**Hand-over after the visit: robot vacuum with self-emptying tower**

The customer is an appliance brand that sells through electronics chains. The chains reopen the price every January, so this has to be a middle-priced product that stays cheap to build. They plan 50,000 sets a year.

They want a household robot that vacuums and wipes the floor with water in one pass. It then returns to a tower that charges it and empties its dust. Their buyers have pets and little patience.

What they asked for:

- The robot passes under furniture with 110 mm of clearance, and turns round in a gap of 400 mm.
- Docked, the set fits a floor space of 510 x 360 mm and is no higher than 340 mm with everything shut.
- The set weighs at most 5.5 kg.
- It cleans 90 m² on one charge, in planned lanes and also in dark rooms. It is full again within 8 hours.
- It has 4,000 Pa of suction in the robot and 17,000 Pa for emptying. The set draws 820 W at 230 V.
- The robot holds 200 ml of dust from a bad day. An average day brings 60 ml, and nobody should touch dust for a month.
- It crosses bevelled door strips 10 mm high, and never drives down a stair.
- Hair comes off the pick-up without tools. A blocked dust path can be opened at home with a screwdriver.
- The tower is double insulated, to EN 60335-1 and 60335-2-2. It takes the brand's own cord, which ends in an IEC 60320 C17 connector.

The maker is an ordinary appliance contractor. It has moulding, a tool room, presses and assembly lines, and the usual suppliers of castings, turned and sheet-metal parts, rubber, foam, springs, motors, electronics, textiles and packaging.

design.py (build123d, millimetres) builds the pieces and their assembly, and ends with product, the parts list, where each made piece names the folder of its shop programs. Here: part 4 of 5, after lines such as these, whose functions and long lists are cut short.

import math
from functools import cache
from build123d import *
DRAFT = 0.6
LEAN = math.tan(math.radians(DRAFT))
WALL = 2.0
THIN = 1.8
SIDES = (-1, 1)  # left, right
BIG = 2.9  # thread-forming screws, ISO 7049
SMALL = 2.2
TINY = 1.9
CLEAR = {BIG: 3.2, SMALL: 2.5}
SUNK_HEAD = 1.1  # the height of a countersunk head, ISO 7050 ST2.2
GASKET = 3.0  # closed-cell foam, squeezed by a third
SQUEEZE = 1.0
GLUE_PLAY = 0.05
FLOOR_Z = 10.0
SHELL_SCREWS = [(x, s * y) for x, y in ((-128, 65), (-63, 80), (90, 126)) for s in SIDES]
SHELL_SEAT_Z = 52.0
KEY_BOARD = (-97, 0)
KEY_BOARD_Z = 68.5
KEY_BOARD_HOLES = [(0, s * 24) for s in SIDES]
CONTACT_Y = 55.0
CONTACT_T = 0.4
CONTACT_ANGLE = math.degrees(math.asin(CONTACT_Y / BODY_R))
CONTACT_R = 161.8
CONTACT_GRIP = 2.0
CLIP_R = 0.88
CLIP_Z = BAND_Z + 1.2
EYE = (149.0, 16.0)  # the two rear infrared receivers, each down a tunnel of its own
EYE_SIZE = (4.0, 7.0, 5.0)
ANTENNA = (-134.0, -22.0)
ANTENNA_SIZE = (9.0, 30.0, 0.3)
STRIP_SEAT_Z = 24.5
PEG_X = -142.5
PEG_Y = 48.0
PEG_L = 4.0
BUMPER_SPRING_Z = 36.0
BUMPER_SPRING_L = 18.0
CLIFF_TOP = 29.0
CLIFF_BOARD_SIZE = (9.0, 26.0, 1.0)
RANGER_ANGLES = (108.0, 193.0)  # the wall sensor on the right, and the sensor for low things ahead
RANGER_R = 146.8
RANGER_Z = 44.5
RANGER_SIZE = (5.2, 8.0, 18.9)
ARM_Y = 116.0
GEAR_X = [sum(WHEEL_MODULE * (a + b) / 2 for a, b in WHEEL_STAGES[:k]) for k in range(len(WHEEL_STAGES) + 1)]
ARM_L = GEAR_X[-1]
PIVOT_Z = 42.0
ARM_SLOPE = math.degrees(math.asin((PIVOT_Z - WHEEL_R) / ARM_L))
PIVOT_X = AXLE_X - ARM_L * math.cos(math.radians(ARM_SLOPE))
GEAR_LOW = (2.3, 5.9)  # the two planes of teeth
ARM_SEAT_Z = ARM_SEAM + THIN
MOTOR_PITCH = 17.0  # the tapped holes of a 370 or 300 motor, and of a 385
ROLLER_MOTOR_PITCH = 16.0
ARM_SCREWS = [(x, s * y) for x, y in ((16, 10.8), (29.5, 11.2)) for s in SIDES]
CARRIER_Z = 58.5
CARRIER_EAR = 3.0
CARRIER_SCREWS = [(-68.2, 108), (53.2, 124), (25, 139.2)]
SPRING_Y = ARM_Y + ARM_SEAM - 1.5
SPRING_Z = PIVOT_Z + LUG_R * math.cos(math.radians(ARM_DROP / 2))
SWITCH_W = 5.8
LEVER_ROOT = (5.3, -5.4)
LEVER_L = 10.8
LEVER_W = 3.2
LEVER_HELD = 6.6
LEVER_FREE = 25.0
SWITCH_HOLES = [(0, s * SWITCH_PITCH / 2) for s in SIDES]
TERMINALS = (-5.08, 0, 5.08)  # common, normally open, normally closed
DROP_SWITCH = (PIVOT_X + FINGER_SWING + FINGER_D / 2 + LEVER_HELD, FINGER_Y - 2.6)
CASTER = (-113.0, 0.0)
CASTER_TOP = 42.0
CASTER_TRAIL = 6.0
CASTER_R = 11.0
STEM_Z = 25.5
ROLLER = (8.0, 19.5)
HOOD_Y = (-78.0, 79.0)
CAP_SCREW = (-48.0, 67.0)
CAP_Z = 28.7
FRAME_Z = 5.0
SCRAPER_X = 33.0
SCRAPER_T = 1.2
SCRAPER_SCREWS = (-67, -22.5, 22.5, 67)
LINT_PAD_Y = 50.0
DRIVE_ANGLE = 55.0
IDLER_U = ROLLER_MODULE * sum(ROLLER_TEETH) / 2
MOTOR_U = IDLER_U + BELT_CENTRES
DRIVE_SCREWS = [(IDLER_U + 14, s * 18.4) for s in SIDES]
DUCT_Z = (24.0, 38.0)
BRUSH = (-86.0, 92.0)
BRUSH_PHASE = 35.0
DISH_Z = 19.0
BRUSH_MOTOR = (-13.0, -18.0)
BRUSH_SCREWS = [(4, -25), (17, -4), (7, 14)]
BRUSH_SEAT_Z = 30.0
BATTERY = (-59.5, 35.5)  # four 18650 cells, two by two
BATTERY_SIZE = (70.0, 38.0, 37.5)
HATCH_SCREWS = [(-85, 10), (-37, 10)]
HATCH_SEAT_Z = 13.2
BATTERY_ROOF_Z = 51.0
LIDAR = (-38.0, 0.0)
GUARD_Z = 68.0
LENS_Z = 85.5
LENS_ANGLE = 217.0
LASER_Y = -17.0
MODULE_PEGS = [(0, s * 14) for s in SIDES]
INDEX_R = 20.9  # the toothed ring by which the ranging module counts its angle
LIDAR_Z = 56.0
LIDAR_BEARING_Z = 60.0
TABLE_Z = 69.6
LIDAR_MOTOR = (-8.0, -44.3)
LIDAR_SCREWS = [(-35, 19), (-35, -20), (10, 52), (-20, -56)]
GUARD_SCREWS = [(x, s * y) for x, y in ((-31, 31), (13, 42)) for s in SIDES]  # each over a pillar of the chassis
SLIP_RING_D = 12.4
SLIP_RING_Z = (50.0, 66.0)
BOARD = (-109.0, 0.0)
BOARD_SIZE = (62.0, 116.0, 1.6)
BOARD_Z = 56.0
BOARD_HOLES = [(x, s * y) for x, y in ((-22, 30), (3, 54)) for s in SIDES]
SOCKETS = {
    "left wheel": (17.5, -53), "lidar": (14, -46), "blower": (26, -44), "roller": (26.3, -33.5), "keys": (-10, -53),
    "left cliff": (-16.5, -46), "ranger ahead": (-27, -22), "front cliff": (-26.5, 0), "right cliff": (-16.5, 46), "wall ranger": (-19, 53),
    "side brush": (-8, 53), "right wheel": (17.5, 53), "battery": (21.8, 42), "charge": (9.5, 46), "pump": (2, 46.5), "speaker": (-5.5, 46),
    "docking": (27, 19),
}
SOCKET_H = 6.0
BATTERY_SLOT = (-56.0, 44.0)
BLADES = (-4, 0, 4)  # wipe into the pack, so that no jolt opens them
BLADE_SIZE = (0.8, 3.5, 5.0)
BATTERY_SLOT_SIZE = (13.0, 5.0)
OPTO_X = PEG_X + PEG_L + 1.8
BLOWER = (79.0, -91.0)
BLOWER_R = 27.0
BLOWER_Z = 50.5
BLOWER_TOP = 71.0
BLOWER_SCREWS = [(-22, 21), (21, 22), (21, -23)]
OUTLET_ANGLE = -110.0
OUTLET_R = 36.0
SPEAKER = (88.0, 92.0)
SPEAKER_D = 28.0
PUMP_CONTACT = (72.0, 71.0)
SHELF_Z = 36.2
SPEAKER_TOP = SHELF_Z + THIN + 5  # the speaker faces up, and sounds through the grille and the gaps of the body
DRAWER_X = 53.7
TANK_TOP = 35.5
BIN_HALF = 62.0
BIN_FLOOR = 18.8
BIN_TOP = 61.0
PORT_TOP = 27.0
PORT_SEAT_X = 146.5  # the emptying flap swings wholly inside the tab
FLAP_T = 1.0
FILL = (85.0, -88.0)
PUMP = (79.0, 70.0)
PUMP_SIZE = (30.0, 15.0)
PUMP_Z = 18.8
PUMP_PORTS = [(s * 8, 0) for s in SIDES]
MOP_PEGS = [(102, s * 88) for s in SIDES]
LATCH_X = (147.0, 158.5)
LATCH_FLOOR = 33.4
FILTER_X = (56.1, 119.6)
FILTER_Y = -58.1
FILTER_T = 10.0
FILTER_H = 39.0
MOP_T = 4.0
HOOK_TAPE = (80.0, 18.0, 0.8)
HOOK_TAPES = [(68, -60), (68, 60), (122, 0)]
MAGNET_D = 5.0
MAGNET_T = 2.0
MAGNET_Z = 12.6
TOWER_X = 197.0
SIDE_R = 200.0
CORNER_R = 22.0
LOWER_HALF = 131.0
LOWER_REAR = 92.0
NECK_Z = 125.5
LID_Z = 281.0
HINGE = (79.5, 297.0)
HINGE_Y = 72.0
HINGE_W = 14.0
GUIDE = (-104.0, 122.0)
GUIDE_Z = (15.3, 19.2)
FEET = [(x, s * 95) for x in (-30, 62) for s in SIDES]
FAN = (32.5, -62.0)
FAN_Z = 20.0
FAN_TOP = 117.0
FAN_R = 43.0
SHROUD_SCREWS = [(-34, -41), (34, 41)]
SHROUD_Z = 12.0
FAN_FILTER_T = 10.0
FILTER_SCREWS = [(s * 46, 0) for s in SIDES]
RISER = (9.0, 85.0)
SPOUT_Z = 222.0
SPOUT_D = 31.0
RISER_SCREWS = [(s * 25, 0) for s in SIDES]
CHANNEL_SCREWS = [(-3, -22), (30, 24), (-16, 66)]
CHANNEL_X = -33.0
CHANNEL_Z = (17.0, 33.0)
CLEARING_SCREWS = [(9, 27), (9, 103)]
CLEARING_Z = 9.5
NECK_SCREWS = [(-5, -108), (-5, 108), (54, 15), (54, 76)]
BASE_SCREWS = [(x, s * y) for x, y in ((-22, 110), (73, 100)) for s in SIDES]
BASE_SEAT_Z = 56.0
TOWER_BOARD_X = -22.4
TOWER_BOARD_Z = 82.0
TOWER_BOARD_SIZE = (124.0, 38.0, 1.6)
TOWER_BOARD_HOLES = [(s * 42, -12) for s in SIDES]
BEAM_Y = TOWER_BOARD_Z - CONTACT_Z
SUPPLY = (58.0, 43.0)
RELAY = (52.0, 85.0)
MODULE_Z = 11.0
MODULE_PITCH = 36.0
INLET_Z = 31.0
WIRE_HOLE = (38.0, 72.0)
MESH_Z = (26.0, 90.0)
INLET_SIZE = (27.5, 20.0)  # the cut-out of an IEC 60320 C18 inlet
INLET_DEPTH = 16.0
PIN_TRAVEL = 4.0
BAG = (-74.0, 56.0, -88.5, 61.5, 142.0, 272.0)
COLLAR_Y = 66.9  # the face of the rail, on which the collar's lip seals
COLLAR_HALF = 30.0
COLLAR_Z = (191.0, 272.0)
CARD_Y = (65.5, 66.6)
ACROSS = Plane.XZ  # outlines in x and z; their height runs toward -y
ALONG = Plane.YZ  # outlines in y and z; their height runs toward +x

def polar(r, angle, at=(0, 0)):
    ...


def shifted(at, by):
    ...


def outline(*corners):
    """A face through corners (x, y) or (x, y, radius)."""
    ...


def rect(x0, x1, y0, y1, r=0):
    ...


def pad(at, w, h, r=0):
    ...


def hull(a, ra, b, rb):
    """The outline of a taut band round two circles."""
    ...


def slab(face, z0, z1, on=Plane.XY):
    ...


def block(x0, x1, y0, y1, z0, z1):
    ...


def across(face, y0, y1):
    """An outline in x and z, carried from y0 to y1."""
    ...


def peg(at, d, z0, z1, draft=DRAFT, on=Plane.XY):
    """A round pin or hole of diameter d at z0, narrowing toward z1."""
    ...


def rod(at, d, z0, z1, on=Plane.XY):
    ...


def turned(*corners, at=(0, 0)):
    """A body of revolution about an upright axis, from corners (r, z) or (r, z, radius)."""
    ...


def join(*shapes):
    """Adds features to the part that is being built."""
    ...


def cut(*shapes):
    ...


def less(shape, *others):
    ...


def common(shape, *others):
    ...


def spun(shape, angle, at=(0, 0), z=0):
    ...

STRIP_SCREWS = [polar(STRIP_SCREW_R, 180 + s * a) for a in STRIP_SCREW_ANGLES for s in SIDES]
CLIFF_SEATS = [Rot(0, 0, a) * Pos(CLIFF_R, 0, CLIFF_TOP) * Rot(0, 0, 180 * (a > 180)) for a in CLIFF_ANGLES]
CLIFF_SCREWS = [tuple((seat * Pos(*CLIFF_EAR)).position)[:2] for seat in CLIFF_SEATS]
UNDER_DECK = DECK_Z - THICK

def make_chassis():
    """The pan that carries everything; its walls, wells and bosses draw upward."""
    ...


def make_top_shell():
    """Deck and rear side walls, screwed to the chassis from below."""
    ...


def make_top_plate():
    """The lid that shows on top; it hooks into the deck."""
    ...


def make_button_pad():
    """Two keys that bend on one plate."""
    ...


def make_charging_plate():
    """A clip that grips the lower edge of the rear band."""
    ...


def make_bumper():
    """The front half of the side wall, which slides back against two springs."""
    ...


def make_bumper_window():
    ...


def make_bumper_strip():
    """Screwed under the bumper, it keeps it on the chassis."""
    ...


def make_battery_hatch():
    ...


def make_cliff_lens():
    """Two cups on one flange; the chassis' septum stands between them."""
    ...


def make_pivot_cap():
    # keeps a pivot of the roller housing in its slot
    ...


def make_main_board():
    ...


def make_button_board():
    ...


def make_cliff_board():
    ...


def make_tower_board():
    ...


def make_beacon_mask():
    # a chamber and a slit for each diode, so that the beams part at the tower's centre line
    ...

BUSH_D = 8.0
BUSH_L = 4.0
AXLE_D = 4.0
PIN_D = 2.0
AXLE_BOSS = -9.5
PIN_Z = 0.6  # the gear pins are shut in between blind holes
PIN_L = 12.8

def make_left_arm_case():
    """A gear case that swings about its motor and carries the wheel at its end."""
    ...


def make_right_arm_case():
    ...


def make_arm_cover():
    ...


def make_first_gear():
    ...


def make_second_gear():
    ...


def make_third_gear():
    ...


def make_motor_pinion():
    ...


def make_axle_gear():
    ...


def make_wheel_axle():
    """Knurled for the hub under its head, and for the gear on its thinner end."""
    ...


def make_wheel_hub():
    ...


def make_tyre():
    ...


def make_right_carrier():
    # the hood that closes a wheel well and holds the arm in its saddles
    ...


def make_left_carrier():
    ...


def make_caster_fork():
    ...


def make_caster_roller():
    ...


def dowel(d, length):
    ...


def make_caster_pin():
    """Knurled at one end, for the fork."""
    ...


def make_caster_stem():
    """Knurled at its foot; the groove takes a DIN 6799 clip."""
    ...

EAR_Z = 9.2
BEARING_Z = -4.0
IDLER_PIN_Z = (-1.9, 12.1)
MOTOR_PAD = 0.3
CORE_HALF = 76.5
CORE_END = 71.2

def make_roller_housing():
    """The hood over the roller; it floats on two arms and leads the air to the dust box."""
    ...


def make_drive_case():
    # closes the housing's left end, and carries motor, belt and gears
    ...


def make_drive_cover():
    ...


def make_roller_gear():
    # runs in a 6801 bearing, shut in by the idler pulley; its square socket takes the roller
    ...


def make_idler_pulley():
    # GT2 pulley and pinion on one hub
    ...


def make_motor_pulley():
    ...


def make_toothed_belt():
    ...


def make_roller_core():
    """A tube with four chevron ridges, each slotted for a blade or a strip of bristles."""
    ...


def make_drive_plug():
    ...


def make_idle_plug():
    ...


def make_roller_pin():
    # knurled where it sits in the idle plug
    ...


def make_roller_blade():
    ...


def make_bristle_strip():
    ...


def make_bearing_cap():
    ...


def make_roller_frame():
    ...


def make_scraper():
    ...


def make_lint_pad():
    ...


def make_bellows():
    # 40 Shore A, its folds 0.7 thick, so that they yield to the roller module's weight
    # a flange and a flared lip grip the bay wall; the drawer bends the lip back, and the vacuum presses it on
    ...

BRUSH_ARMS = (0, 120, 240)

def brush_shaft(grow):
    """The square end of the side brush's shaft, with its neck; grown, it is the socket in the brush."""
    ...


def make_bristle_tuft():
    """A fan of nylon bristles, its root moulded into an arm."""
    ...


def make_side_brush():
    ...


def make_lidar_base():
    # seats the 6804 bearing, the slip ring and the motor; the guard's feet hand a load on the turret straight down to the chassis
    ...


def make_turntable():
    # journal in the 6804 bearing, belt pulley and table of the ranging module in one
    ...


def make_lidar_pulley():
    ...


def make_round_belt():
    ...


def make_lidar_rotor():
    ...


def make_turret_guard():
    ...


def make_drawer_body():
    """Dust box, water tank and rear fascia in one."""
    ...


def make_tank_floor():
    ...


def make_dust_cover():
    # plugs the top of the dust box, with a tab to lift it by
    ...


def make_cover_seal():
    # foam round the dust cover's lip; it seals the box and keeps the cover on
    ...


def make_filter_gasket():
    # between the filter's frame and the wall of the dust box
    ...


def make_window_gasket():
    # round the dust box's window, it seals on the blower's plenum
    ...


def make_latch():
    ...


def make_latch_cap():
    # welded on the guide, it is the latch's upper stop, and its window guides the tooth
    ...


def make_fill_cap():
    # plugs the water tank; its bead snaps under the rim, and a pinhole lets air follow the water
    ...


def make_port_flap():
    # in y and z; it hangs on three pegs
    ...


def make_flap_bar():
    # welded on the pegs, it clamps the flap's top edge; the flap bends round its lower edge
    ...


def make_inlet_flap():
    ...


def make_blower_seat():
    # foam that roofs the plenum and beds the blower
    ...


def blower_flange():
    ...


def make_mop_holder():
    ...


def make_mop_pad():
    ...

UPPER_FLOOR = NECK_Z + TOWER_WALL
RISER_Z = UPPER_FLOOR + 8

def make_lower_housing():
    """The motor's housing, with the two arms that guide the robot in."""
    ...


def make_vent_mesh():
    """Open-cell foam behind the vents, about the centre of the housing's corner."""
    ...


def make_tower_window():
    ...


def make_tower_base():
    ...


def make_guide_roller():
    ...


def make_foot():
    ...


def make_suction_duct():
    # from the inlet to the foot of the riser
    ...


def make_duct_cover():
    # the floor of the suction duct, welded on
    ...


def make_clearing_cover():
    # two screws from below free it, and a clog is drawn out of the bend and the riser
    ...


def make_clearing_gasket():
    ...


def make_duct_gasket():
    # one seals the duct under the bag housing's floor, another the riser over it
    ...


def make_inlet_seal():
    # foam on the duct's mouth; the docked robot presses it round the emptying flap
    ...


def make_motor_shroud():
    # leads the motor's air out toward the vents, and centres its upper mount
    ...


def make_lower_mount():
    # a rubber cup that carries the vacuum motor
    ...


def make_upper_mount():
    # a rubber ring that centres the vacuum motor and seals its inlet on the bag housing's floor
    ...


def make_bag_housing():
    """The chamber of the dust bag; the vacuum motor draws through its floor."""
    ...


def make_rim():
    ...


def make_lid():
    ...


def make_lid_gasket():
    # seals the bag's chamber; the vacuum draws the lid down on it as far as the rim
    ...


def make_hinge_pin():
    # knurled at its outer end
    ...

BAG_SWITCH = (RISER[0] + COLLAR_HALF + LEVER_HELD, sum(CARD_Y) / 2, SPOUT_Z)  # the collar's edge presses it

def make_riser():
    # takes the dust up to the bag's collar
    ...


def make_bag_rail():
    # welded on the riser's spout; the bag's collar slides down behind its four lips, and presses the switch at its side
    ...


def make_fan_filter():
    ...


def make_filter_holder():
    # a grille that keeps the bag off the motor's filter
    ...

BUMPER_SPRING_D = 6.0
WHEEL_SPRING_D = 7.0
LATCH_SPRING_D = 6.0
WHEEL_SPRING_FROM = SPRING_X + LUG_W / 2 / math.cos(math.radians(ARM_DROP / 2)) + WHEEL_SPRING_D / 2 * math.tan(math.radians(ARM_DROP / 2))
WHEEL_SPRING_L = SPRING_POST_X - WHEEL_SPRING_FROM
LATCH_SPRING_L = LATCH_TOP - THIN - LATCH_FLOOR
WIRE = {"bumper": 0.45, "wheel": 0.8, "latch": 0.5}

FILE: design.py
def sleeve(outer, bore, length, z=0.0):
    with BuildPart() as tube:
        with BuildSketch(Plane.XY.offset(z)):
            Circle(outer / 2)
            Circle(bore / 2, mode=Mode.SUBTRACT)
        extrude(amount=length)
    return tube.part


def make_bumper_spring():
    return sleeve(BUMPER_SPRING_D, BUMPER_SPRING_D - 2 * WIRE["bumper"], BUMPER_SPRING_L)


def make_wheel_spring():
    return sleeve(WHEEL_SPRING_D, WHEEL_SPRING_D - 2 * WIRE["wheel"], WHEEL_SPRING_L)


def make_latch_spring():
    return sleeve(LATCH_SPRING_D, LATCH_SPRING_D - 2 * WIRE["latch"], LATCH_SPRING_L)


def solid_of(*features, without=()):
    with BuildPart() as part:
        join(*features)
        if without:
            cut(*without)
    return part.part


def screw(d, length, head, height, point):
    """A pan head with a cross recess."""
    tip = [(0.3, -length), (d / 2, -length + point)] if point > 0.5 else [(d / 2 - point, -length), (d / 2, -length + point)]
    body = turned((0, -length), *tip, (d / 2, 0), (head / 2, 0), (head / 2, height * 0.55), (head * 0.32, height), (0, height))
    return solid_of(body,
                    without=[spun(across(outline(
                                             (-head * 0.27, height + 0.01), (head * 0.27, height + 0.01), (head * 0.08, height * 0.3),
                                             (-head * 0.08, height * 0.3)),
                                         -d / 9, d / 9),
                                  a)
                             for a in (0, 90)])


def make_big_screw():
    return screw(BIG, 9.5, 5.5, 2.4, 2.3)


def make_small_screw():
    return screw(SMALL, 6.5, 4.2, 1.8, 1.75)


def make_scraper_screw():
    """A countersunk head with a cross recess; the origin lies in its top."""
    r, head, length = SMALL / 2, 1.9, 6.5
    body = turned((0, -length), (0.3, -length), (r, 1.75 - length), (r, -SUNK_HEAD), (head, head - r - SUNK_HEAD), (head, 0), (0, 0))
    slot = across(outline((-0.95, 0.01), (0.95, 0.01), (0.3, -1.2), (-0.3, -1.2)), -0.25, 0.25)
    return solid_of(body, without=[spun(slot, a) for a in (0, 90)])


def make_long_screw():
    return screw(SMALL, 9.5, 4.2, 1.8, 1.75)


def make_switch_screw():
    return screw(TINY, 9.5, 3.6, 1.6, 1.5)


def make_motor_screw():
    return screw(2, 4, 4, 1.6, 0.24)


def make_roller_motor_screw():
    return screw(2.5, 5, 5, 2.1, 0.27)


def make_gear_pin():
    return dowel(PIN_D, PIN_L)


def make_idler_pin():
    return dowel(3, IDLER_PIN_Z[1] - IDLER_PIN_Z[0])


def make_magnet():
    return dowel(MAGNET_D, MAGNET_T)


def make_grommet():
    return solid_of(turned((1.25, -1.2), (3.25, -1.2, 0.5), (3.25, 0), (2, 0), (2, 1), (3.25, 1), (3.25, 2.2, 0.5), (1.25, 2.2)))


def make_axle_bush():
    return sleeve(BUSH_D, AXLE_D + 0.04, BUSH_L)


def make_roller_bush():
    return sleeve(6, 3.04, 4)


def make_stem_clip():
    return solid_of(sleeve(7, 3.2, 0.6), without=[slab(outline((0, -1.4), (5, -1.7), (5, 1.7), (0, 1.4)), -1, 1)])


def make_lidar_bearing_outer():
    return sleeve(32, 23.9, 7)


def make_lidar_bearing_inner():
    return sleeve(23.8, 20, 7)


def make_roller_bearing_outer():
    return sleeve(21, 15, 5)


def make_roller_bearing_inner():
    return sleeve(14.9, 12, 5)


def motor_can(d, length, nose, shaft, thread, pitch, *more):
    """A brushed motor, its front on z = 0 and its two tapped holes along y; nose: diameter and height."""
    can = turned((0, -length), (d / 2, -length, 0.6), (d / 2, 0, 1), (nose[0] / 2, 0), (nose[0] / 2, nose[1]), (0, nose[1]))
    return solid_of(can, *more, without=[rod((0, 0), shaft + 0.1, -60, 5), [rod((0, s * pitch / 2), thread, -3.5, 1) for s in SIDES]])


def make_wheel_motor():
    return motor_can(24.4, 30.8, (6, 1.4), 2, 2, MOTOR_PITCH, rod((0, 0), 8, -32.2, -30), rod((0, 0), 23, -33.4, -32.2),
                     block(-6, 6, 7, 11, -37, -33))


def make_wheel_motor_rotor():
    return solid_of(rod((0, 0), 2, -36.5, GEAR_LOW[1] + 1), rod((0, 0), 12, -36.5, -33.7))


def make_roller_motor():
    return motor_can(27.7, 37.8, (10, 2), 2.3, 2.5, ROLLER_MOTOR_PITCH,
                     [block(-1.4, 1.4, s * 10 - 0.3, s * 10 + 0.3, -42, -37) for s in SIDES])


def make_roller_motor_rotor():
    return solid_of(rod((0, 0), 2.3, -39.5, 12), rod((0, 0), 5, -39.5, -38))


def make_lidar_motor():
    return motor_can(24.4, 12.3, (6, 1.2), 2, 2, MOTOR_PITCH)


def make_lidar_motor_rotor():
    return solid_of(rod((0, 0), 2, -13.2, 8), rod((0, 0), 4, -13.2, -12.5))


def make_brush_gearmotor():
    ears = [slab(hull(p, 3.6, (p[0] * 0.4, p[1] * 0.4), 5), BRUSH_SEAT_Z, BRUSH_SEAT_Z + WALL) for p in BRUSH_SCREWS]
    return solid_of(slab(hull((0, 0), 10.8, BRUSH_MOTOR, 12.5), DISH_Z + 6, BRUSH_SEAT_Z + 6),
                    ears,
                    rod(BRUSH_MOTOR, 24.4, BRUSH_SEAT_Z, BRUSH_SEAT_Z + 23),
                    rod((0, 0), 10.6, DISH_Z, DISH_Z + 7),
                    without=[rod((0, 0), 7.1, 0, DISH_Z + 10), rod((0, 0), 16.2, DISH_Z + 9, DISH_Z + 13.2),
                             [rod(p, CLEAR[BIG], 0, 40) for p in BRUSH_SCREWS]])


def make_brush_gearmotor_output():
    return solid_of(rod((0, 0), 7, DISH_Z - 0.8, DISH_Z + 10),
                    rod((0, 0), 16, DISH_Z + 9.1, DISH_Z + 13.1),
                    brush_shaft(0))


def make_blower():
    top, way = BLOWER_TOP, OUTLET_ANGLE
    outlet = lambda grow: spun(block(0, OUTLET_R, -14 - grow, 14 + grow, BLOWER_Z + 3.6 - grow, top - 5 + grow), way, BLOWER)
    return solid_of(slab(blower_flange(), BLOWER_Z, BLOWER_Z + WALL),
                    rod(BLOWER, 2 * BLOWER_R, BLOWER_Z, top - 3.5),
                    rod(BLOWER, 30, BLOWER_Z, top),
                    outlet(1.5),
                    without=[rod(BLOWER, 2 * BLOWER_R - 3, BLOWER_Z + WALL, top - 5),
                             common(spun(block(0, 40, -14, 14, BLOWER_Z + 3.6, top - 5), way, BLOWER), block(0, 200, -200, 0, 0, 90)),
                             rod(BLOWER, 24, 0, BLOWER_Z + 3), rod(BLOWER, 3.1, 0, 90),
                             [rod(shifted(BLOWER, p), CLEAR[SMALL], 0, 90) for p in BLOWER_SCREWS]])


def impeller(r, low, top, count, shaft, end):
    vanes = [spun(block(r * 0.42, r * 0.96, -0.4, 0.4, low, top).moved(Pos(0, r * 0.22, 0)), k * 360 / count) for k in range(count)]
    return [vanes, rod((0, 0), 2 * r, *sorted((top, top + math.copysign(1, top - low)))), rod((0, 0), shaft, top, end)]


def make_blower_impeller():
    return solid_of(impeller(22, BLOWER_Z + 3, BLOWER_TOP - 6.5, 9, 3, BLOWER_TOP + 1), rod((0, 0), 7, BLOWER_TOP + 0.2, BLOWER_TOP + 1))


def make_exhaust_foam():
    with BuildPart() as foam:
        with BuildSketch():
            RectangleRounded(33, 18, 2)
        extrude(amount=6)
    return foam.part


def make_tower_motor():
    body = turned((0, FAN_Z), (12, FAN_Z), (12, FAN_Z + 8), (30, FAN_Z + 8, 3), (30, FAN_TOP - 32), (FAN_R, FAN_TOP - 32, 3),
                  (FAN_R, FAN_TOP), (0, FAN_TOP))
    return solid_of(body,
                    [spun(block(-6, 6, 25, 38, FAN_Z + 12, FAN_Z + 24), a) for a in (0, 180)],
                    without=[rod((0, 0), 2 * FAN_R - 3, FAN_TOP - 20, FAN_TOP - 1.5), rod((0, 0), 38, FAN_TOP - 5, 130),
                             rod((0, 0), 8.1, FAN_Z + 3, 130), rod((0, 0), 31, FAN_Z + 14, FAN_TOP - 36),
                             [rod(polar(35.5, a), 9, FAN_TOP - 33, FAN_TOP - 10) for a in range(0, 360, 45)]])


def make_tower_motor_rotor():
    return solid_of(impeller(39, FAN_TOP - 3, FAN_TOP - 16, 11, 8, FAN_Z + 3.2), rod((0, 0), 30, FAN_Z + 14.3, FAN_TOP - 36.3))


def make_battery():
    l, w, h = BATTERY_SIZE
    slots = [slab(pad((BATTERY_SLOT[0] - BATTERY[0] + x, BATTERY_SLOT[1] - BATTERY[1]), BLADE_SIZE[0], BLADE_SIZE[1] + 1), h - 6, h + 1)
             for x in BLADES]
    return solid_of(slab(pad((0, h / 2), w, h, 9), -l / 2, l / 2, ALONG), without=slots)


def make_battery_foam():
    with BuildPart() as foam:
        with BuildSketch():
            RectangleRounded(50, 18, 2)
        extrude(amount=2.5)
    return foam.part


def make_battery_contact():
    (w, h), wall = BATTERY_SLOT_SIZE, GLUE_PLAY
    return solid_of(slab(pad((0, 0), w - wall, h - wall), 0.4, 3),
                    slab(pad((0, 0), w + 3, h + 3), WALL, 4),
                    [slab(pad((x, 0), *BLADE_SIZE[:2]), -BLADE_SIZE[2], 1) for x in BLADES])


def make_microswitch():
    """Its two holes lie along y, and its lever on the +x side."""
    half = SWITCH_W / 2
    terminals = [block(-5, -1, y - 0.2, y + 0.2, -0.45, 0.45) for y in TERMINALS]
    return solid_of(block(-1.5, 5, -6.4, 6.4, -half, half),
                    terminals,
                    rod(LEVER_ROOT, 1.7, -half, half),
                    without=[[rod(p, 2, -4, 4) for p in SWITCH_HOLES], rod(LEVER_ROOT, 1.8, -LEVER_W / 2 - 0.05, LEVER_W / 2 + 0.05),
                             rod(LEVER_ROOT, 0.7, -2.4, 2.4)])


def make_switch_lever():
    """About its root, held pressed."""
    tip = (LEVER_HELD - LEVER_ROOT[0] - 0.15, LEVER_L - 0.15)
    return solid_of(slab(hull((0, 0), 0.15, tip, 0.15), -LEVER_W / 2, LEVER_W / 2), rod((0, 0), 0.6, -2.3, 2.3))


def make_index_sensor():
    return solid_of(block(-2.25, 2.25, -1.3, 1.3, -2.9, 0), without=[block(-1, 1, -2, 2, -3, -0.7)])


def make_collision_sensor():
    return solid_of(block(-2.5, 2.5, -6, 6, -10, 0), without=[block(-3, 3, -1.6, 1.6, -11, -2.5)])


def make_speaker():
    return solid_of(turned((0, 1.4), (12, 0.6), (12, 0), (SPEAKER_D / 2, 0), (SPEAKER_D / 2, 1.2), (11, 3.2), (6.75, 3.2), (6.75, 5),
                           (0, 5)))


def make_ranging_module():
    return solid_of(slab(outline((-14, -20), (14, -20), (20, -10), (20, 10), (10, 19), (-14, 19)), 0, 20),
                    rod((0, LENS_Z - TABLE_Z), 10, 10, 27, ALONG),
                    rod((LASER_Y, LENS_Z - TABLE_Z), 5, 10, 20.5, ALONG),
                    without=[rod(p, 3, -1, 4) for p in MODULE_PEGS])


def make_slip_ring():
    low, top = SLIP_RING_Z
    return solid_of(rod((0, 0), SLIP_RING_D, low, top), rod((0, 0), 18, LIDAR_Z - 1.5, LIDAR_Z),
                    without=[rod((0, 0), 5.05, low + 1, top + 1), rod((0, 0), 8.1, low + 3, top - 2)])


def make_slip_ring_rotor():
    low, top = SLIP_RING_Z
    return solid_of(rod((0, 0), 5 - GLUE_PLAY, low + 1.1, TABLE_Z - 0.6), rod((0, 0), 8, low + 3.05, top - 2.05))

def make_ranger():
    """It looks along +x."""
    depth, width, height = RANGER_SIZE
    return solid_of(block(0, depth, -width / 2, width / 2, 0, height),
                    without=[rod((0, z), 4.4, depth - 0.6, 9, ALONG) for z in (4.5, height - 4.5)])


def make_rear_receiver():
    depth, width, height = EYE_SIZE
    return solid_of(block(-depth / 2, depth / 2, -width / 2, width / 2, -height, 0), peg((0, -height / 2), 4, 1, depth / 2 + 1.2, 20, ALONG))


def make_antenna():
    return solid_of(slab(pad((0, 0), *ANTENNA_SIZE[:2], 1), -ANTENNA_SIZE[2], 0))


def make_hook_tape():
    return solid_of(slab(pad((0, 0), HOOK_TAPE[1], HOOK_TAPE[0], 2), 0, HOOK_TAPE[2]))


def make_pump():
    (l, w), h = PUMP_SIZE, TANK_TOP - PUMP_Z + 0.3
    return solid_of(slab(pad((0, 0), l, w, 1.5), 0, h),
                    [rod(p, 3.5, -5, 1) for p in PUMP_PORTS],
                    without=[rod(p, 1.6, -6, 2) for p in PUMP_PORTS])


def make_pump_contact():
    """Its two spring pins lie on the pump's pads, pressed in by half of their 1 mm stroke."""
    return solid_of(slab(pad((0, 0), 11.94, 7.94), 0, 3),
                    slab(pad((0, 0), 15, 11), THIN, 4),
                    [turned((0, -0.4), (0.8, -0.4), (1.4, 0), (0, 0), at=(s * 3, 0)) for s in SIDES])


def make_dust_filter():
    """The face that carries the gasket leans as the dust box's wall does."""
    l, h = FILTER_X[1] - FILTER_X[0], FILTER_H
    return solid_of(common(slab(rect(0, l, -1, FILTER_T, 0.5), 0, h),
                           slab(outline((0, 0), (FILTER_T + 1, 0), (FILTER_T + 1, h), (-h * LEAN, h)), -1, l + 1, ALONG)),
                    without=[block(x, x + 1.6, y, y + FILTER_T - 1, 3, h - 3) for k, x in enumerate(range(3, int(l) - 4, 2))
                             for y in [2 if k % 2 else -1]])


def make_charging_pin_barrel():
    return solid_of(rod((0, 0), 7, 0, 12), rod((0, 0), 1.8, -2.6, 0), without=[rod((0, 0), 5.1, 1, 13), rod((0, 0), 6, 1, 11)])


def make_charging_pin_plunger():
    """The docked robot presses it in by half its stroke."""
    length = TOWER_X + TOWER_BOARD_X - TOWER_BOARD_SIZE[2] - PIN_TIP_X
    return solid_of(turned((0, 1 + PIN_TRAVEL / 2), (2.9, 1 + PIN_TRAVEL / 2), (2.9, 11 - PIN_TRAVEL / 2), (2.5, 11 - PIN_TRAVEL / 2),
                           (2.5, length, 2.45), (0, length)))


PIN_TIP_X = (CONTACT_R - CONTACT_GRIP / 2 + CLIP_R + 2.53 - CONTACT_Y * math.sin(
                 math.radians(CONTACT_ANGLE))) / math.cos(math.radians(CONTACT_ANGLE)) - 2.5


def module(length, width, height):
    """A potted unit with two ears."""
    return solid_of(slab(pad((0, 0), length, width, 2), 0, height),
                    slab(pad((0, 0), MODULE_PITCH + 8, 9, 3), 0, WALL),
                    without=[rod((s * MODULE_PITCH / 2, 0), CLEAR[BIG], -1, 3) for s in SIDES])


def make_power_supply():
    return module(29, 54, 24)


def make_motor_relay():
    return module(28, 24, 20)


def make_mains_inlet():
    """IEC 60320 C18: two blades, 14 apart."""
    w, h = INLET_SIZE
    mouth = slab(outline((-12.25, -8.25, 2), (12.25, -8.25, 2), (12.25, 4), (8, 8.25), (-8, 8.25), (-12.25, 4)), 1.2 - INLET_DEPTH, 4)
    barbs = [across(outline((s * (w / 2 - 1), -3), (s * (w / 2 + 0.5), -3), (s * (w / 2 - 0.2), -8), (s * (w / 2 - 1), -8)), -4, 4)
             for s in SIDES]
    return solid_of(slab(pad((0, 0), w - 0.2, h - 0.2, 2), -INLET_DEPTH, 0),
                    slab(pad((0, 0), 31, 24, 3), 0, 3),
                    barbs,
                    without=[less(mouth, [slab(pad((s * 7, -2), 2, 4), -INLET_DEPTH, -2) for s in SIDES])])


def make_dust_bag():
    x0, x1, y0, y1, z0, z1 = BAG
    pouch = lambda inset: slab(rect(x0 + inset, x1 - inset, z0 + inset, z1 - inset, 18 - inset), -y0 - inset, -y1 + inset, ACROSS)
    spout = RISER[0], SPOUT_Z
    return solid_of(less(pouch(0), pouch(0.6)),
                    rod(spout, 40, -y1 + 0.3, -CARD_Y[0], ACROSS),
                    across(rect(RISER[0] - COLLAR_HALF, RISER[0] + COLLAR_HALF, *COLLAR_Z, 6), *CARD_Y),
                    rod(spout, 38, -CARD_Y[1], -COLLAR_Y - 0.1, ACROSS),
                    without=[rod(spout, SPOUT_D, -y1 - 9, -y1 + 5, ACROSS)])


# ---------------------------------------------------------------- assembly

def seat(origin, z_dir, x_dir):
    return Plane(origin, x_dir=x_dir, z_dir=z_dir).location


def at(place, z):
    return Pos(place[0], place[1], z)


def way(angle):
    """A direction in the side view, rising toward the rear."""
    return math.cos(math.radians(angle)), 0, math.sin(math.radians(angle))


def copies(name, first=1, last=None):
    return [f"{name}-{k}" for k in range(first, (last or first) + 1)]


def put(names, source=None, travel=120, **words):
    return {"put": [names] if isinstance(names, str) else names, **({"from": source, "travel": travel} if source else {}), **words}


def made(material, finish):
    return {"material": material, "finish": finish}


def bought(name, material, finish, grams, **words):
    return {"bought": name, "material": material, "finish": finish, "grams": grams, **words}


def tapped(d, pitch, spacing):
    return [{"male": False, "d": d, "pitch": pitch, "from": [0, s * spacing / 2, 0], "to": [0, s * spacing / 2, -3.5]} for s in SIDES]


def hinge(name, on, place, axis, **words):
    """A hinge that moves the body of the same name."""
    return {"name": name, "type": "hinge", "on": on, "moves": name, "at": list(place), "axis": axis, **words}


def lead(d, colours, *corners, on="chassis", place=Location(), loop=None):
    """Wires side by side that run straight from corner to corner, with round bends.
    loop: (body, end, heading) where they go on in a free loop to a body that moves."""
    points = [(place * Pos(*corner)).position for corner in corners]
    ways = [(b - a).normalized() for a, b in zip(points, points[1:])]
    side = ways[0].cross(ways[1] if len(ways) > 1 else points[0] - place.position).normalized()
    half = (len(colours) - 1) * d / 2
    stops = [(on, points[0], ways[0], side)]
    for point, before, after in zip(points[1:], ways, ways[1:]):
        axis, angle = before.cross(after).normalized(), before.get_angle(after)
        reach = (3.3 * d + half * side.cross(axis).length) * math.tan(math.radians(angle) / 2)
        stops += [(on, point - before * reach, before, side), (on, point + after * reach, after, side.rotate(Axis((0, 0, 0), axis), angle))]
        side = stops[-1][-1]
    stops.append((on, points[-1], ways[-1], side))
    if loop:
        body, end, heading = loop
        stops.append((body, end, heading, Vector(heading).cross(side).cross(Vector(heading)).normalized()))
    return [{"d": d, "finish": f"{colour} plastic",
             "through": [[body, list(point + beside * (k * d - half)), list(heading)] for body, point, heading, beside in stops]}
            for k, colour in enumerate(colours)]


def from_socket(name, z=70, beside=(0, 0)):
    """The first two corners of a lead that rises from its socket on the main board; beside: where its pins lie in the socket."""
    x, y = shifted(shifted(BOARD, SOCKETS[name]), beside)
    return (x, y, BOARD_Z + BOARD_SIZE[2] + SOCKET_H), (x, y, z)


if __name__ == "__main__":
    UP = [0, 0, 1]
    DOWN = [0, 0, -1]
    FRONT = [-1, 0, 0]
    REAR = [1, 0, 0]
    LEFT = [0, -1, 0]
    RIGHT = [0, 1, 0]
    flip = Rot(180, 0, 0)
    arms = [seat((PIVOT_X, s * ARM_Y, PIVOT_Z), (0, s, 0), way(-ARM_SLOPE)) for s in SIDES]
    wheel_motors = [arm * Rot(0, 0, 90 + s * 90) for arm, s in zip(arms, SIDES)]
    axles = [arm * Pos(ARM_L, 0, 0) for arm in arms]
    drive = seat((ROLLER[0], HOOD_Y[0], ROLLER[1]), LEFT, way(DRIVE_ANGLE))
    roller = seat((ROLLER[0], 0, ROLLER[1]), LEFT, way(DRIVE_ANGLE))
    cap_seat = seat((ROLLER[0], CORE_HALF + 0.4, ROLLER[1]), RIGHT, REAR)
    brush, lidar, tower = at(BRUSH, 0) * Rot(0, 0, BRUSH_PHASE), at(LIDAR, 0), Pos(TOWER_X, 0, 0)
    head, lidar_motor = lidar * Rot(0, 0, LENS_ANGLE), lidar * at(LIDAR_MOTOR, LIDAR_Z) * Rot(0, 0, 90)
    switches = [*[Pos(DROP_SWITCH[0], s * DROP_SWITCH[1], CARRIER_Z + THIN + SWITCH_W / 2) * Rot(0, 90 + s * 90, 90 - s * 90)
                  for s in SIDES],
                tower * seat(BAG_SWITCH, LEFT, FRONT)]
    levers = [switch * Pos(*LEVER_ROOT) * Rot(0, 0, -free) for switch, free in zip(switches, (LEVER_FREE, LEVER_FREE, 0))]
    caster_axle = (CASTER[0] + CASTER_TRAIL, 0, CASTER_R)
    fan, beacon = tower * at(FAN, 0), tower * seat((TOWER_BOARD_X, 0, TOWER_BOARD_Z), FRONT, RIGHT)
    pins = [beacon * Pos(s * CONTACT_Y, BEAM_Y, TOWER_BOARD_SIZE[2]) for s in SIDES]
    port_z, inlet_z, latch_x = (BIN_FLOOR + PORT_TOP) / 2, sum(DUCT_Z) / 2 + 2, sum(LATCH_X) / 2
    vent_corner = LOWER_REAR - CORNER_R, LOWER_HALF - SIDE_R + math.sqrt((SIDE_R - CORNER_R) ** 2 - (LOWER_REAR - CORNER_R) ** 2)
    outlet_way = (*polar(1, OUTLET_ANGLE), 0)
    big = make_big_screw()
    small = make_small_screw()
    m2 = make_motor_screw()
    magnet = make_magnet()

    def each(shape, places):
        return [place * shape for place in places]

    assembly = Compound(children=[
        make_chassis(),  # Chassis-1
        make_top_shell(),  # Top shell-1
        make_top_plate(),  # Top plate-1
        make_button_pad(),  # Button pad-1
        at(KEY_BOARD, KEY_BOARD_Z) * make_button_board(),  # Button board-1
        *each(small, [at(shifted(KEY_BOARD, p), KEY_BOARD_Z) * flip for p in KEY_BOARD_HOLES]),  # Button board screw
        *each(make_charging_plate(), [Rot(0, 0, s * CONTACT_ANGLE) * Pos(CONTACT_R - CONTACT_T - CONTACT_GRIP / 2, 0, CLIP_Z) for s in SIDES]),  # Charging plate
        *each(big, [at(p, SHELL_SEAT_Z - WALL) * flip for p in SHELL_SCREWS]),  # Shell screw
        make_bumper(),  # Bumper-1
        make_bumper_window(),  # Bumper window-1
        make_bumper_strip(),  # Bumper strip-1
        *each(make_long_screw(), [at(p, STRIP_SEAT_Z) * flip for p in STRIP_SCREWS]),  # Strip screw
        *each(make_bumper_spring(), [seat((PEG_X + PEG_L - 0.25, s * PEG_Y, BUMPER_SPRING_Z), REAR, RIGHT) for s in SIDES]),  # Bumper spring
        *each(make_cliff_lens(), CLIFF_SEATS),  # Cliff lens
        *each(make_cliff_board(), [c * Pos(0, 0, 1.2 + CLIFF_BOARD_SIZE[2]) * flip for c in CLIFF_SEATS]),  # Cliff board
        *each(small, [at(p, CLIFF_TOP + WALL) for p in CLIFF_SCREWS]),  # Cliff screw
        *each(make_ranger(), [Rot(0, 0, a) * Pos(RANGER_R + 0.02, 0, RANGER_Z) * Rot(0, -DRAFT, 0) for a in RANGER_ANGLES]),  # Ranger
        *each(make_rear_receiver(), [Pos(EYE[0], s * EYE[1], UNDER_DECK) for s in SIDES]),  # Rear receiver
        at(ANTENNA, UNDER_DECK) * make_antenna(),  # Antenna-1
        at(BOARD, BOARD_Z) * make_main_board(),  # Main board-1
        *each(make_collision_sensor(), [Pos(OPTO_X, s * PEG_Y, BOARD_Z) for s in SIDES]),  # Collision sensor
        *each(big, [at(shifted(BOARD, p), BOARD_Z + BOARD_SIZE[2]) for p in BOARD_HOLES]),  # Board screw
        at(BATTERY, BATTERY_ROOF_Z - BATTERY_SIZE[2] - 0.05) * make_battery(),  # Battery-1
        at(BATTERY_SLOT, BATTERY_ROOF_Z) * make_battery_contact(),  # Battery contact-1
        at(BATTERY, FLOOR_Z + THIN) * make_battery_foam(),  # Battery foam-1
        make_battery_hatch(),  # Battery hatch-1
        *each(small, [at(p, HATCH_SEAT_Z) * flip for p in HATCH_SCREWS]),  # Hatch screw
        at(SPEAKER, SPEAKER_TOP) * flip * make_speaker(),  # Speaker-1
        at(PUMP_CONTACT, SHELF_Z) * make_pump_contact(),  # Pump contact-1
        make_blower_seat(),  # Blower seat-1
        make_blower(),  # Blower-1
        at(BLOWER, 0) * make_blower_impeller(),  # Blower impeller-1
        seat((*polar(OUTLET_R, OUTLET_ANGLE, BLOWER), BLOWER_Z + 9.5), outlet_way, (*polar(1, OUTLET_ANGLE + 90), 0)) * make_exhaust_foam(),  # Exhaust foam-1
        *each(small, [at(shifted(BLOWER, p), BLOWER_Z + WALL) for p in BLOWER_SCREWS]),  # Blower screw
        arms[0] * make_left_arm_case(),  # Left arm case-1
        arms[1] * make_right_arm_case(),  # Right arm case-1
        *each(make_arm_cover(), arms),  # Arm cover
        *each(small, [arm * at(p, ARM_SEAT_Z) for arm in arms for p in ARM_SCREWS]),  # Arm screw
        *each(make_wheel_motor(), wheel_motors),  # Wheel motor
        *each(make_wheel_motor_rotor(), arms),  # Wheel motor rotor
        *each(m2, [arm * Pos(0, s * MOTOR_PITCH / 2, THIN) for arm in arms for s in SIDES]),  # Wheel motor screw
        *each(make_motor_pinion(), arms),  # Motor pinion
        *each(make_gear_pin(), [arm * Pos(x, 0, PIN_Z) for arm in arms for x in GEAR_X[1:-1]]),  # Gear pin
        *each(make_first_gear(), [arm * Pos(GEAR_X[1], 0, 0) for arm in arms]),  # First gear
        *each(make_second_gear(), [arm * Pos(GEAR_X[2], 0, 0) for arm in arms]),  # Second gear
        *each(make_third_gear(), [arm * Pos(GEAR_X[3], 0, 0) for arm in arms]),  # Third gear
        *each(make_axle_gear(), axles),  # Axle gear
        *each(make_axle_bush(), [axle * Pos(0, 0, z) for axle in axles for z in (AXLE_BOSS, THIN - BUSH_L)]),  # Axle bush
        *each(make_wheel_axle(), axles),  # Wheel axle
        *each(make_wheel_hub(), axles),  # Wheel hub
        *each(make_tyre(), axles),  # Tyre
        make_left_carrier(),  # Left carrier-1
        make_right_carrier(),  # Right carrier-1
        *each(big, [Pos(x, s * y, PIVOT_Z + CARRIER_EAR) for s in SIDES for x, y in CARRIER_SCREWS]),  # Carrier screw
        *each(make_wheel_spring(), [seat((WHEEL_SPRING_FROM, s * SPRING_Y, SPRING_Z), REAR, RIGHT) for s in SIDES]),  # Wheel spring
        *each(make_microswitch(), switches),  # Switch
        *each(make_switch_lever(), levers),  # Switch lever
        *each(make_switch_screw(), [seat((switch * Pos(*p)).position, out, REAR) * Pos(0, 0, SWITCH_W / 2) for switch, out in zip(switches, (UP, UP, LEFT)) for p in SWITCH_HOLES]),  # Switch screw
        at(CASTER, 0) * make_caster_fork(),  # Caster fork-1
        seat(caster_axle, RIGHT, REAR) * make_caster_roller(),  # Caster roller-1
        seat(caster_axle, RIGHT, REAR) * Pos(0, 0, -16) * make_caster_pin(),  # Caster pin-1
        at(CASTER, STEM_Z) * make_caster_stem(),  # Caster stem-1
        at(CASTER, CASTER_TOP + 0.22) * make_stem_clip(),  # Stem clip-1
        make_roller_housing(),  # Roller housing-1
        make_bellows(),  # Bellows-1
        *each(make_pivot_cap(), [Pos(CAP_SCREW[0], s * CAP_SCREW[1], CAP_Z) for s in SIDES]),  # Pivot cap
        *each(small, [Pos(CAP_SCREW[0], s * CAP_SCREW[1], CAP_Z + WALL) for s in SIDES]),  # Pivot screw
        drive * make_drive_case(),  # Drive case-1
        drive * make_drive_cover(),  # Drive cover-1
        *each(small, [drive * at(p, EAR_Z + THIN) for p in DRIVE_SCREWS]),  # Drive screw
        drive * Pos(MOTOR_U, 0, 0) * make_roller_motor(),  # Roller motor-1
        drive * Pos(MOTOR_U, 0, 0) * make_roller_motor_rotor(),  # Roller motor rotor-1
        *each(make_roller_motor_screw(), [drive * Pos(MOTOR_U, s * ROLLER_MOTOR_PITCH / 2, WALL + MOTOR_PAD) for s in SIDES]),  # Roller motor screw
        drive * Pos(MOTOR_U, 0, 0) * make_motor_pulley(),  # Motor pulley-1
        drive * make_toothed_belt(),  # Toothed belt-1
        drive * Pos(IDLER_U, 0, 0) * make_idler_pulley(),  # Idler pulley-1
        drive * Pos(IDLER_U, 0, IDLER_PIN_Z[0]) * make_idler_pin(),  # Idler pin-1
        drive * make_roller_gear(),  # Roller gear-1
        drive * Pos(0, 0, BEARING_Z) * make_roller_bearing_outer(),  # Roller bearing outer-1
        drive * Pos(0, 0, BEARING_Z) * make_roller_bearing_inner(),  # Roller bearing inner-1
        roller * make_roller_core(),  # Roller core-1
        *each(make_roller_blade(), [roller * Rot(0, 0, a) for a in (0, 180)]),  # Roller blade
        *each(make_bristle_strip(), [roller * Rot(0, 0, a) for a in (90, 270)]),  # Bristle strip
        roller * Pos(0, 0, CORE_END) * make_drive_plug(),  # Drive plug-1
        roller * flip * Pos(0, 0, CORE_END) * make_idle_plug(),  # Idle plug-1
        roller * Pos(0, 0, -CORE_HALF - 6) * make_roller_pin(),  # Roller pin-1
        cap_seat * make_bearing_cap(),  # Bearing cap-1
        cap_seat * make_roller_bush(),  # Roller bush-1
        make_roller_frame(),  # Roller frame-1
        make_scraper(),  # Scraper-1
        *each(make_scraper_screw(), [Pos(SCRAPER_X, y, FRAME_Z - SCRAPER_T) * flip for y in SCRAPER_SCREWS]),  # Scraper screw
        *each(make_lint_pad(), [Pos(SCRAPER_X, s * LINT_PAD_Y, FRAME_Z - SCRAPER_T - 2) for s in SIDES]),  # Lint pad
        at(BRUSH, 0) * make_brush_gearmotor(),  # Brush gearmotor-1
        brush * make_brush_gearmotor_output(),  # Brush gearmotor output-1
        *each(big, [at(shifted(BRUSH, p), BRUSH_SEAT_Z + WALL) for p in BRUSH_SCREWS]),  # Gearmotor screw
        brush * make_side_brush(),  # Side brush-1
        *each(make_bristle_tuft(), [brush * Rot(0, 0, a) for a in BRUSH_ARMS]),  # Bristle tuft
        lidar * make_lidar_base(),  # Lidar base-1
        *each(small, [lidar * at(p, LIDAR_Z + WALL) for p in LIDAR_SCREWS]),  # Lidar screw
        lidar_motor * make_lidar_motor(),  # Lidar motor-1
        lidar_motor * make_lidar_motor_rotor(),  # Lidar motor rotor-1
        *each(m2, [lidar_motor * Pos(0, s * MOTOR_PITCH / 2, WALL) for s in SIDES]),  # Lidar motor screw
        lidar * at(LIDAR_MOTOR, 0) * make_lidar_pulley(),  # Lidar pulley-1
        lidar * make_round_belt(),  # Round belt-1
        at(LIDAR, LIDAR_BEARING_Z) * make_lidar_bearing_outer(),  # Lidar bearing outer-1
        at(LIDAR, LIDAR_BEARING_Z) * make_lidar_bearing_inner(),  # Lidar bearing inner-1
        lidar * make_slip_ring(),  # Slip ring-1
        head * make_slip_ring_rotor(),  # Slip ring rotor-1
        head * make_turntable(),  # Turntable-1
        head * Pos(0, 0, TABLE_Z) * make_ranging_module(),  # Ranging module-1
        head * Pos(INDEX_R, 0, TABLE_Z - THIN) * make_index_sensor(),  # Index sensor-1
        head * make_lidar_rotor(),  # Lidar rotor-1
        lidar * make_turret_guard(),  # Turret guard-1
        *each(small, [lidar * at(p, GUARD_Z + WALL) for p in GUARD_SCREWS]),  # Guard screw
        make_drawer_body(),  # Drawer body-1
        make_tank_floor(),  # Tank floor-1
        make_dust_cover(),  # Dust cover-1
        Pos(0, 0, BIN_TOP - GASKET) * make_cover_seal(),  # Cover seal-1
        Pos(FILTER_X[0], FILTER_Y, BIN_FLOOR) * make_dust_filter(),  # Dust filter-1
        Pos(0, FILTER_Y, BIN_FLOOR) * Rot(DRAFT, 0, 0) * ACROSS.location * make_filter_gasket(),  # Filter gasket-1
        Pos(0, -BIN_HALF - TANK_TOP * LEAN, 0) * Rot(-DRAFT, 0, 0) * ACROSS.location * make_window_gasket(),  # Window gasket-1
        Pos(PORT_SEAT_X, 0, 0) * ALONG.location * make_port_flap(),  # Port flap-1
        Pos(PORT_SEAT_X + FLAP_T - 0.15, 0, 0) * ALONG.location * make_flap_bar(),  # Flap bar-1
        seat((DRAWER_X + 1.75 + (BIN_TOP + 0.1 - inlet_z) * LEAN, 0, inlet_z), way(DRAFT), RIGHT) * make_inlet_flap(),  # Inlet flap-1
        at(FILL, TANK_TOP - 2) * make_fill_cap(),  # Fill cap-1
        at(PUMP, PUMP_Z) * make_pump(),  # Pump-1
        make_latch(),  # Latch-1
        Pos(latch_x, 0, LATCH_FLOOR) * make_latch_spring(),  # Latch spring-1
        make_latch_cap(),  # Latch cap-1
        make_mop_holder(),  # Mop holder-1
        *each(magnet, [at(p, MAGNET_Z) for p in MOP_PEGS]),  # Tank magnet
        *each(magnet, [at(p, MAGNET_Z - MAGNET_T) for p in MOP_PEGS]),  # Holder magnet
        *each(make_hook_tape(), [at(p, MOP_T + 0.4 - HOOK_TAPE[2]) for p in HOOK_TAPES]),  # Hook tape
        make_mop_pad(),  # Mop pad-1
        tower * make_tower_base(),  # Tower base-1
        *each(make_foot(), [tower * at(p, 0) for p in FEET]),  # Foot
        *each(make_guide_roller(), [tower * Pos(GUIDE[0], s * GUIDE[1], GUIDE_Z[0] - 0.2) for s in SIDES]),  # Guide roller
        tower * make_duct_cover(),  # Duct cover-1
        tower * make_clearing_cover(),  # Clearing cover-1
        tower * Pos(0, 0, CHANNEL_Z[0] - THIN - GASKET + SQUEEZE) * make_clearing_gasket(),  # Clearing gasket-1
        *each(small, [tower * at(p, CLEARING_Z - THIN) * flip for p in CLEARING_SCREWS]),  # Clearing screw
        tower * make_suction_duct(),  # Suction duct-1
        tower * Pos(CHANNEL_X + 0.05 - GASKET, 0, 0) * ALONG.location * make_inlet_seal(),  # Inlet seal-1
        *each(make_duct_gasket(), [tower * Pos(0, 0, z - GASKET + SQUEEZE) for z in (NECK_Z, RISER_Z)]),  # Duct gasket
        *each(big, [tower * at(p, CHANNEL_Z[0] + WALL) for p in CHANNEL_SCREWS]),  # Duct screw
        fan * make_lower_mount(),  # Lower mount-1
        fan * make_tower_motor(),  # Tower motor-1
        fan * make_tower_motor_rotor(),  # Tower motor rotor-1
        fan * make_upper_mount(),  # Upper mount-1
        fan * make_motor_shroud(),  # Motor shroud-1
        *each(big, [fan * at(p, SHROUD_Z + WALL) for p in SHROUD_SCREWS]),  # Shroud screw
        tower * at(SUPPLY, MODULE_Z) * make_power_supply(),  # Power supply-1
        tower * at(RELAY, MODULE_Z) * make_motor_relay(),  # Motor relay-1
        *each(big, [tower * at(shifted(p, (s * MODULE_PITCH / 2, 0)), MODULE_Z + WALL) for p in (SUPPLY, RELAY) for s in SIDES]),  # Module screw
        tower * make_lower_housing(),  # Lower housing-1
        *each(make_vent_mesh(), [tower * Pos(vent_corner[0], s * vent_corner[1], sum(MESH_Z) / 2) * Rot(90 - s * 90, 0, 0) for s in SIDES]),  # Vent mesh
        *each(big, [tower * at(p, BASE_SEAT_Z) * flip for p in BASE_SCREWS]),  # Base screw

        tower * seat((LOWER_REAR - (INLET_Z - 12) * LEAN, 0, INLET_Z), REAR, RIGHT) * make_mains_inlet(),  # Mains inlet-1
        beacon * make_tower_board(),  # Tower board-1
        *each(small, [beacon * at(p, TOWER_BOARD_SIZE[2]) for p in TOWER_BOARD_HOLES]),  # Tower board screw
        beacon * Pos(0, 0, TOWER_BOARD_SIZE[2]) * make_beacon_mask(),  # Beacon mask-1
        *each(make_charging_pin_barrel(), pins),  # Charging pin barrel
        *each(make_charging_pin_plunger(), pins),  # Charging pin plunger
        tower * make_tower_window(),  # Tower window-1
        tower * make_bag_housing(),  # Bag housing-1
        *each(big, [tower * at(p, UPPER_FLOOR) for p in NECK_SCREWS]),  # Neck screw
        tower * make_riser(),  # Riser-1
        tower * make_bag_rail(),  # Bag rail-1
        *each(big, [tower * at(shifted(RISER, p), RISER_Z + WALL) for p in RISER_SCREWS]),  # Riser screw
        tower * at(WIRE_HOLE, NECK_Z) * make_grommet(),  # Grommet-1
        tower * at(FAN, UPPER_FLOOR) * make_fan_filter(),  # Fan filter-1
        tower * at(FAN, UPPER_FLOOR + FAN_FILTER_T) * make_filter_holder(),  # Filter holder-1
        *each(small, [tower * at(shifted(FAN, p), UPPER_FLOOR + FAN_FILTER_T + WALL) for p in FILTER_SCREWS]),  # Filter screw
        tower * make_dust_bag(),  # Dust bag-1
        tower * make_rim(),  # Rim-1
        tower * Pos(0, 0, LID_Z - GASKET + SQUEEZE) * make_lid_gasket(),  # Lid gasket-1
        tower * make_lid(),  # Lid-1
        *each(make_hinge_pin(), [tower * seat((HINGE[0], s * (HINGE_Y - HINGE_W / 2 - 2.5), HINGE[1]), (0, s, 0), REAR) for s in SIDES]),  # Hinge pin
    ])

    GRAPHITE = "#4b4b4d plastic"
    CHARCOAL = "#34363a plastic"
    BLACK = "#1b1b1d plastic"
    GLOSS = "#0c0c0e plastic"
    SMOKED = "#26292c plastic"
    NATURAL = "#ece9df plastic"
    ACETAL = "acetal (POM)"
    BLACK_RUBBER = "black rubber"
    FOAM = made("foam", "#2a2a2a foam")
    HEADED = made("cold-heading steel C10C", "zinc steel")
    home_made = {
        "Chassis": made("ABS", GRAPHITE),
        "Top shell": made("ABS", GRAPHITE),
        "Top plate": made("ABS", "#555557 plastic"),
        "Button pad": made("PC", "#434345 plastic"),
        "Charging plate": {**made("phosphor bronze", "nickel"), "flexible": True},
        "Bumper": made("ABS", CHARCOAL),
        "Bumper window": made("PC", GLOSS),
        "Bumper strip": made("ABS", CHARCOAL),
        "Cliff lens": made("PC", "clear"),
        "Battery hatch": made("ABS", GRAPHITE),
        "Main board": made("FR4", "green"),
        "Button board": made("FR4", "green"),
        "Cliff board": made("FR4", "green"),
        "Tower board": made("FR4", "green"),
        "Battery foam": FOAM,
        "Blower seat": FOAM,
        "Exhaust foam": FOAM,
        "Duct gasket": FOAM,
        "Lid gasket": FOAM,
        "Fan filter": FOAM,
        "Vent mesh": FOAM,
        "Cover seal": FOAM,
        "Filter gasket": FOAM,
        "Window gasket": FOAM,
        "Inlet seal": FOAM,
        "Clearing gasket": FOAM,
        "Lint pad": made("felt", "#62686a felt"),
        "Bumper spring": made("spring steel", "steel"),
        "Wheel spring": made("spring steel", "steel"),
        "Latch spring": made("stainless steel 304", "steel"),
        "Left arm case": made("PC-ABS", BLACK),
        "Right arm case": made("PC-ABS", BLACK),
        "Arm cover": made("PC-ABS", BLACK),
        "Left carrier": made("ABS", BLACK),
        "Right carrier": made("ABS", BLACK),
        "Motor pinion": made(ACETAL, NATURAL),
        "First gear": made("PA6", NATURAL),
        "Second gear": made(ACETAL, NATURAL),
        "Third gear": made("PA6-GF30", NATURAL),
        "Axle gear": made(ACETAL, NATURAL),
        "Wheel axle": HEADED,
        "Wheel hub": made("ABS", BLACK),
        "Tyre": made("TPE", BLACK_RUBBER),
        "Caster fork": made(ACETAL, BLACK),
        "Caster roller": made("PA6", BLACK),
        "Caster stem": HEADED,
        "Caster pin": HEADED,
        "Roller pin": HEADED,
        "Hinge pin": HEADED,
        "Roller housing": made("ABS", BLACK),
        "Bellows": made("TPE", BLACK_RUBBER),
        "Pivot cap": made(ACETAL, BLACK),
        "Drive case": made("ABS", BLACK),
        "Drive cover": made("ABS", BLACK),
        "Motor pulley": made(ACETAL, NATURAL),
        "Idler pulley": made("PA6", NATURAL),
        "Roller gear": made(ACETAL, NATURAL),
        "Roller core": made("ABS", BLACK),
        "Drive plug": made("ABS", BLACK),
        "Idle plug": made("ABS", BLACK),
        "Roller blade": made("rubber NBR", BLACK_RUBBER),
        "Bearing cap": made(ACETAL, BLACK),
        "Roller frame": made("ABS", CHARCOAL),
        "Scraper": made("TPE", "#2c2d2f rubber"),
        "Side brush": made("TPE", "#b4b8bd plastic"),
        "Lidar base": made("PC-ABS", BLACK),
        "Lidar pulley": made(ACETAL, BLACK),
        "Turntable": made("PC-ABS", BLACK),
        "Lidar rotor": made("PC-ABS", "#0a55c8 plastic"),
        "Turret guard": made("PC-ABS", "#2c2d2f plastic"),
        "Drawer body": made("ABS", SMOKED),
        "Tank floor": made("ABS", SMOKED),
        "Dust cover": made("ABS", SMOKED),
        "Port flap": made("rubber EPDM", BLACK_RUBBER),
        "Flap bar": made("ABS", SMOKED),
        "Inlet flap": made("rubber EPDM", BLACK_RUBBER),
        "Fill cap": made("silicone", BLACK_RUBBER),
        "Latch": made(ACETAL, CHARCOAL),
        "Latch cap": made("ABS", SMOKED),
        "Mop holder": made("ABS", BLACK),
        "Tower base": made("ABS V0", CHARCOAL),
        "Foot": made("rubber EPDM", BLACK_RUBBER),
        "Guide roller": made(ACETAL, CHARCOAL),
        "Duct cover": made("ABS V0", BLACK),
        "Clearing cover": made("ABS V0", CHARCOAL),
        "Beacon mask": made("ABS", BLACK),
        "Bag rail": made("ABS", BLACK),
        "Suction duct": made("ABS V0", BLACK),
        "Lower mount": made("rubber EPDM", BLACK_RUBBER),
        "Upper mount": made("rubber EPDM", BLACK_RUBBER),
        "Motor shroud": made("ABS V0", BLACK),
        "Lower housing": made("ABS V0", "#47484b plastic"),
        "Tower window": made("PC", GLOSS),
        "Bag housing": made("ABS V0", "#47484b plastic"),
        "Riser": made("ABS", BLACK),
        "Filter holder": made("PP", BLACK),
        "Rim": made("ABS V0", CHARCOAL),
        "Lid": made("ABS", CHARCOAL),
    }
    # the machine screws have a locking patch
    standard = {
        "TAPPING 2.9x9.5": ["Shell screw", "Board screw", "Carrier screw", "Gearmotor screw", "Duct screw", "Shroud screw", "Module screw",
                            "Base screw", "Neck screw", "Riser screw"],
        "TAPPING 2.2x6.5": ["Hatch screw", "Blower screw", "Arm screw", "Pivot screw", "Drive screw", "Lidar screw", "Guard screw",
                            "Tower board screw", "Filter screw", "Button board screw", "Cliff screw", "Clearing screw"],
        "TAPPING 2.2x9.5": ["Strip screw"],
        "TAPPING 1.9x9.5": ["Switch screw"],
        "ISO7045 M2x4": ["Wheel motor screw", "Lidar motor screw"],
        "ISO7045 M2.5x5": ["Roller motor screw"],
        "DIN6799 3.2": ["Stem clip"],
        "ISO2338 3x14": ["Idler pin"],
        "MAGNET 5x2": ["Tank magnet", "Holder magnet"],
        "BEARING 6804": ["Lidar bearing outer", "Lidar bearing inner"],
        "BEARING 6801": ["Roller bearing outer", "Roller bearing inner"],
    }
    BLACKENED = ("Strip screw", "Hatch screw", "Arm screw", "Shell screw")
    WHEEL_MOTOR = "brushed DC motor 370, 12 V, 5 W, 5600 rpm, with Hall encoder and knurled shaft"
    ROLLER_MOTOR = "small brushed DC motor 385, 12 V, 9500 rpm, with knurled shaft"
    LIDAR_DRIVE = "small brushed DC motor 300, 6 V, 5000 rpm, with knurled shaft"
    BRUSH_DRIVE = "flat geared DC motor 12 V, 1.5 W, 40:1, 150 rpm, with necked square shaft"
    BLOWER_UNIT = "brushless blower motor 14.4 V, 25 W, 4000 Pa, with driver"
    TOWER_FAN = "vacuum motor 230 V, 800 W, 17 kPa, double insulated, with thermal cut-out"
    POGO = "spring-loaded charging pin 3 A, 4 mm stroke, 1 N"
    SWITCH = "subminiature long-stroke lever microswitch 12.8 x 6.5 x 5.8, 2 A"
    SLIP_RING = "capsule slip ring 12.4 mm, 4 gold circuits, 1 A, 600 rpm"
    units = {
        "Wheel motor": bought(WHEEL_MOTOR, "steel", "zinc steel", 57, threads=tapped(2, 0.4, MOTOR_PITCH)),
        "Wheel motor rotor": bought(WHEEL_MOTOR, "steel", "steel", 3),
        "Roller motor": bought(ROLLER_MOTOR, "steel", "zinc steel", 74, threads=tapped(2.5, 0.45, ROLLER_MOTOR_PITCH)),
        "Roller motor rotor": bought(ROLLER_MOTOR, "steel", "steel", 1.7),
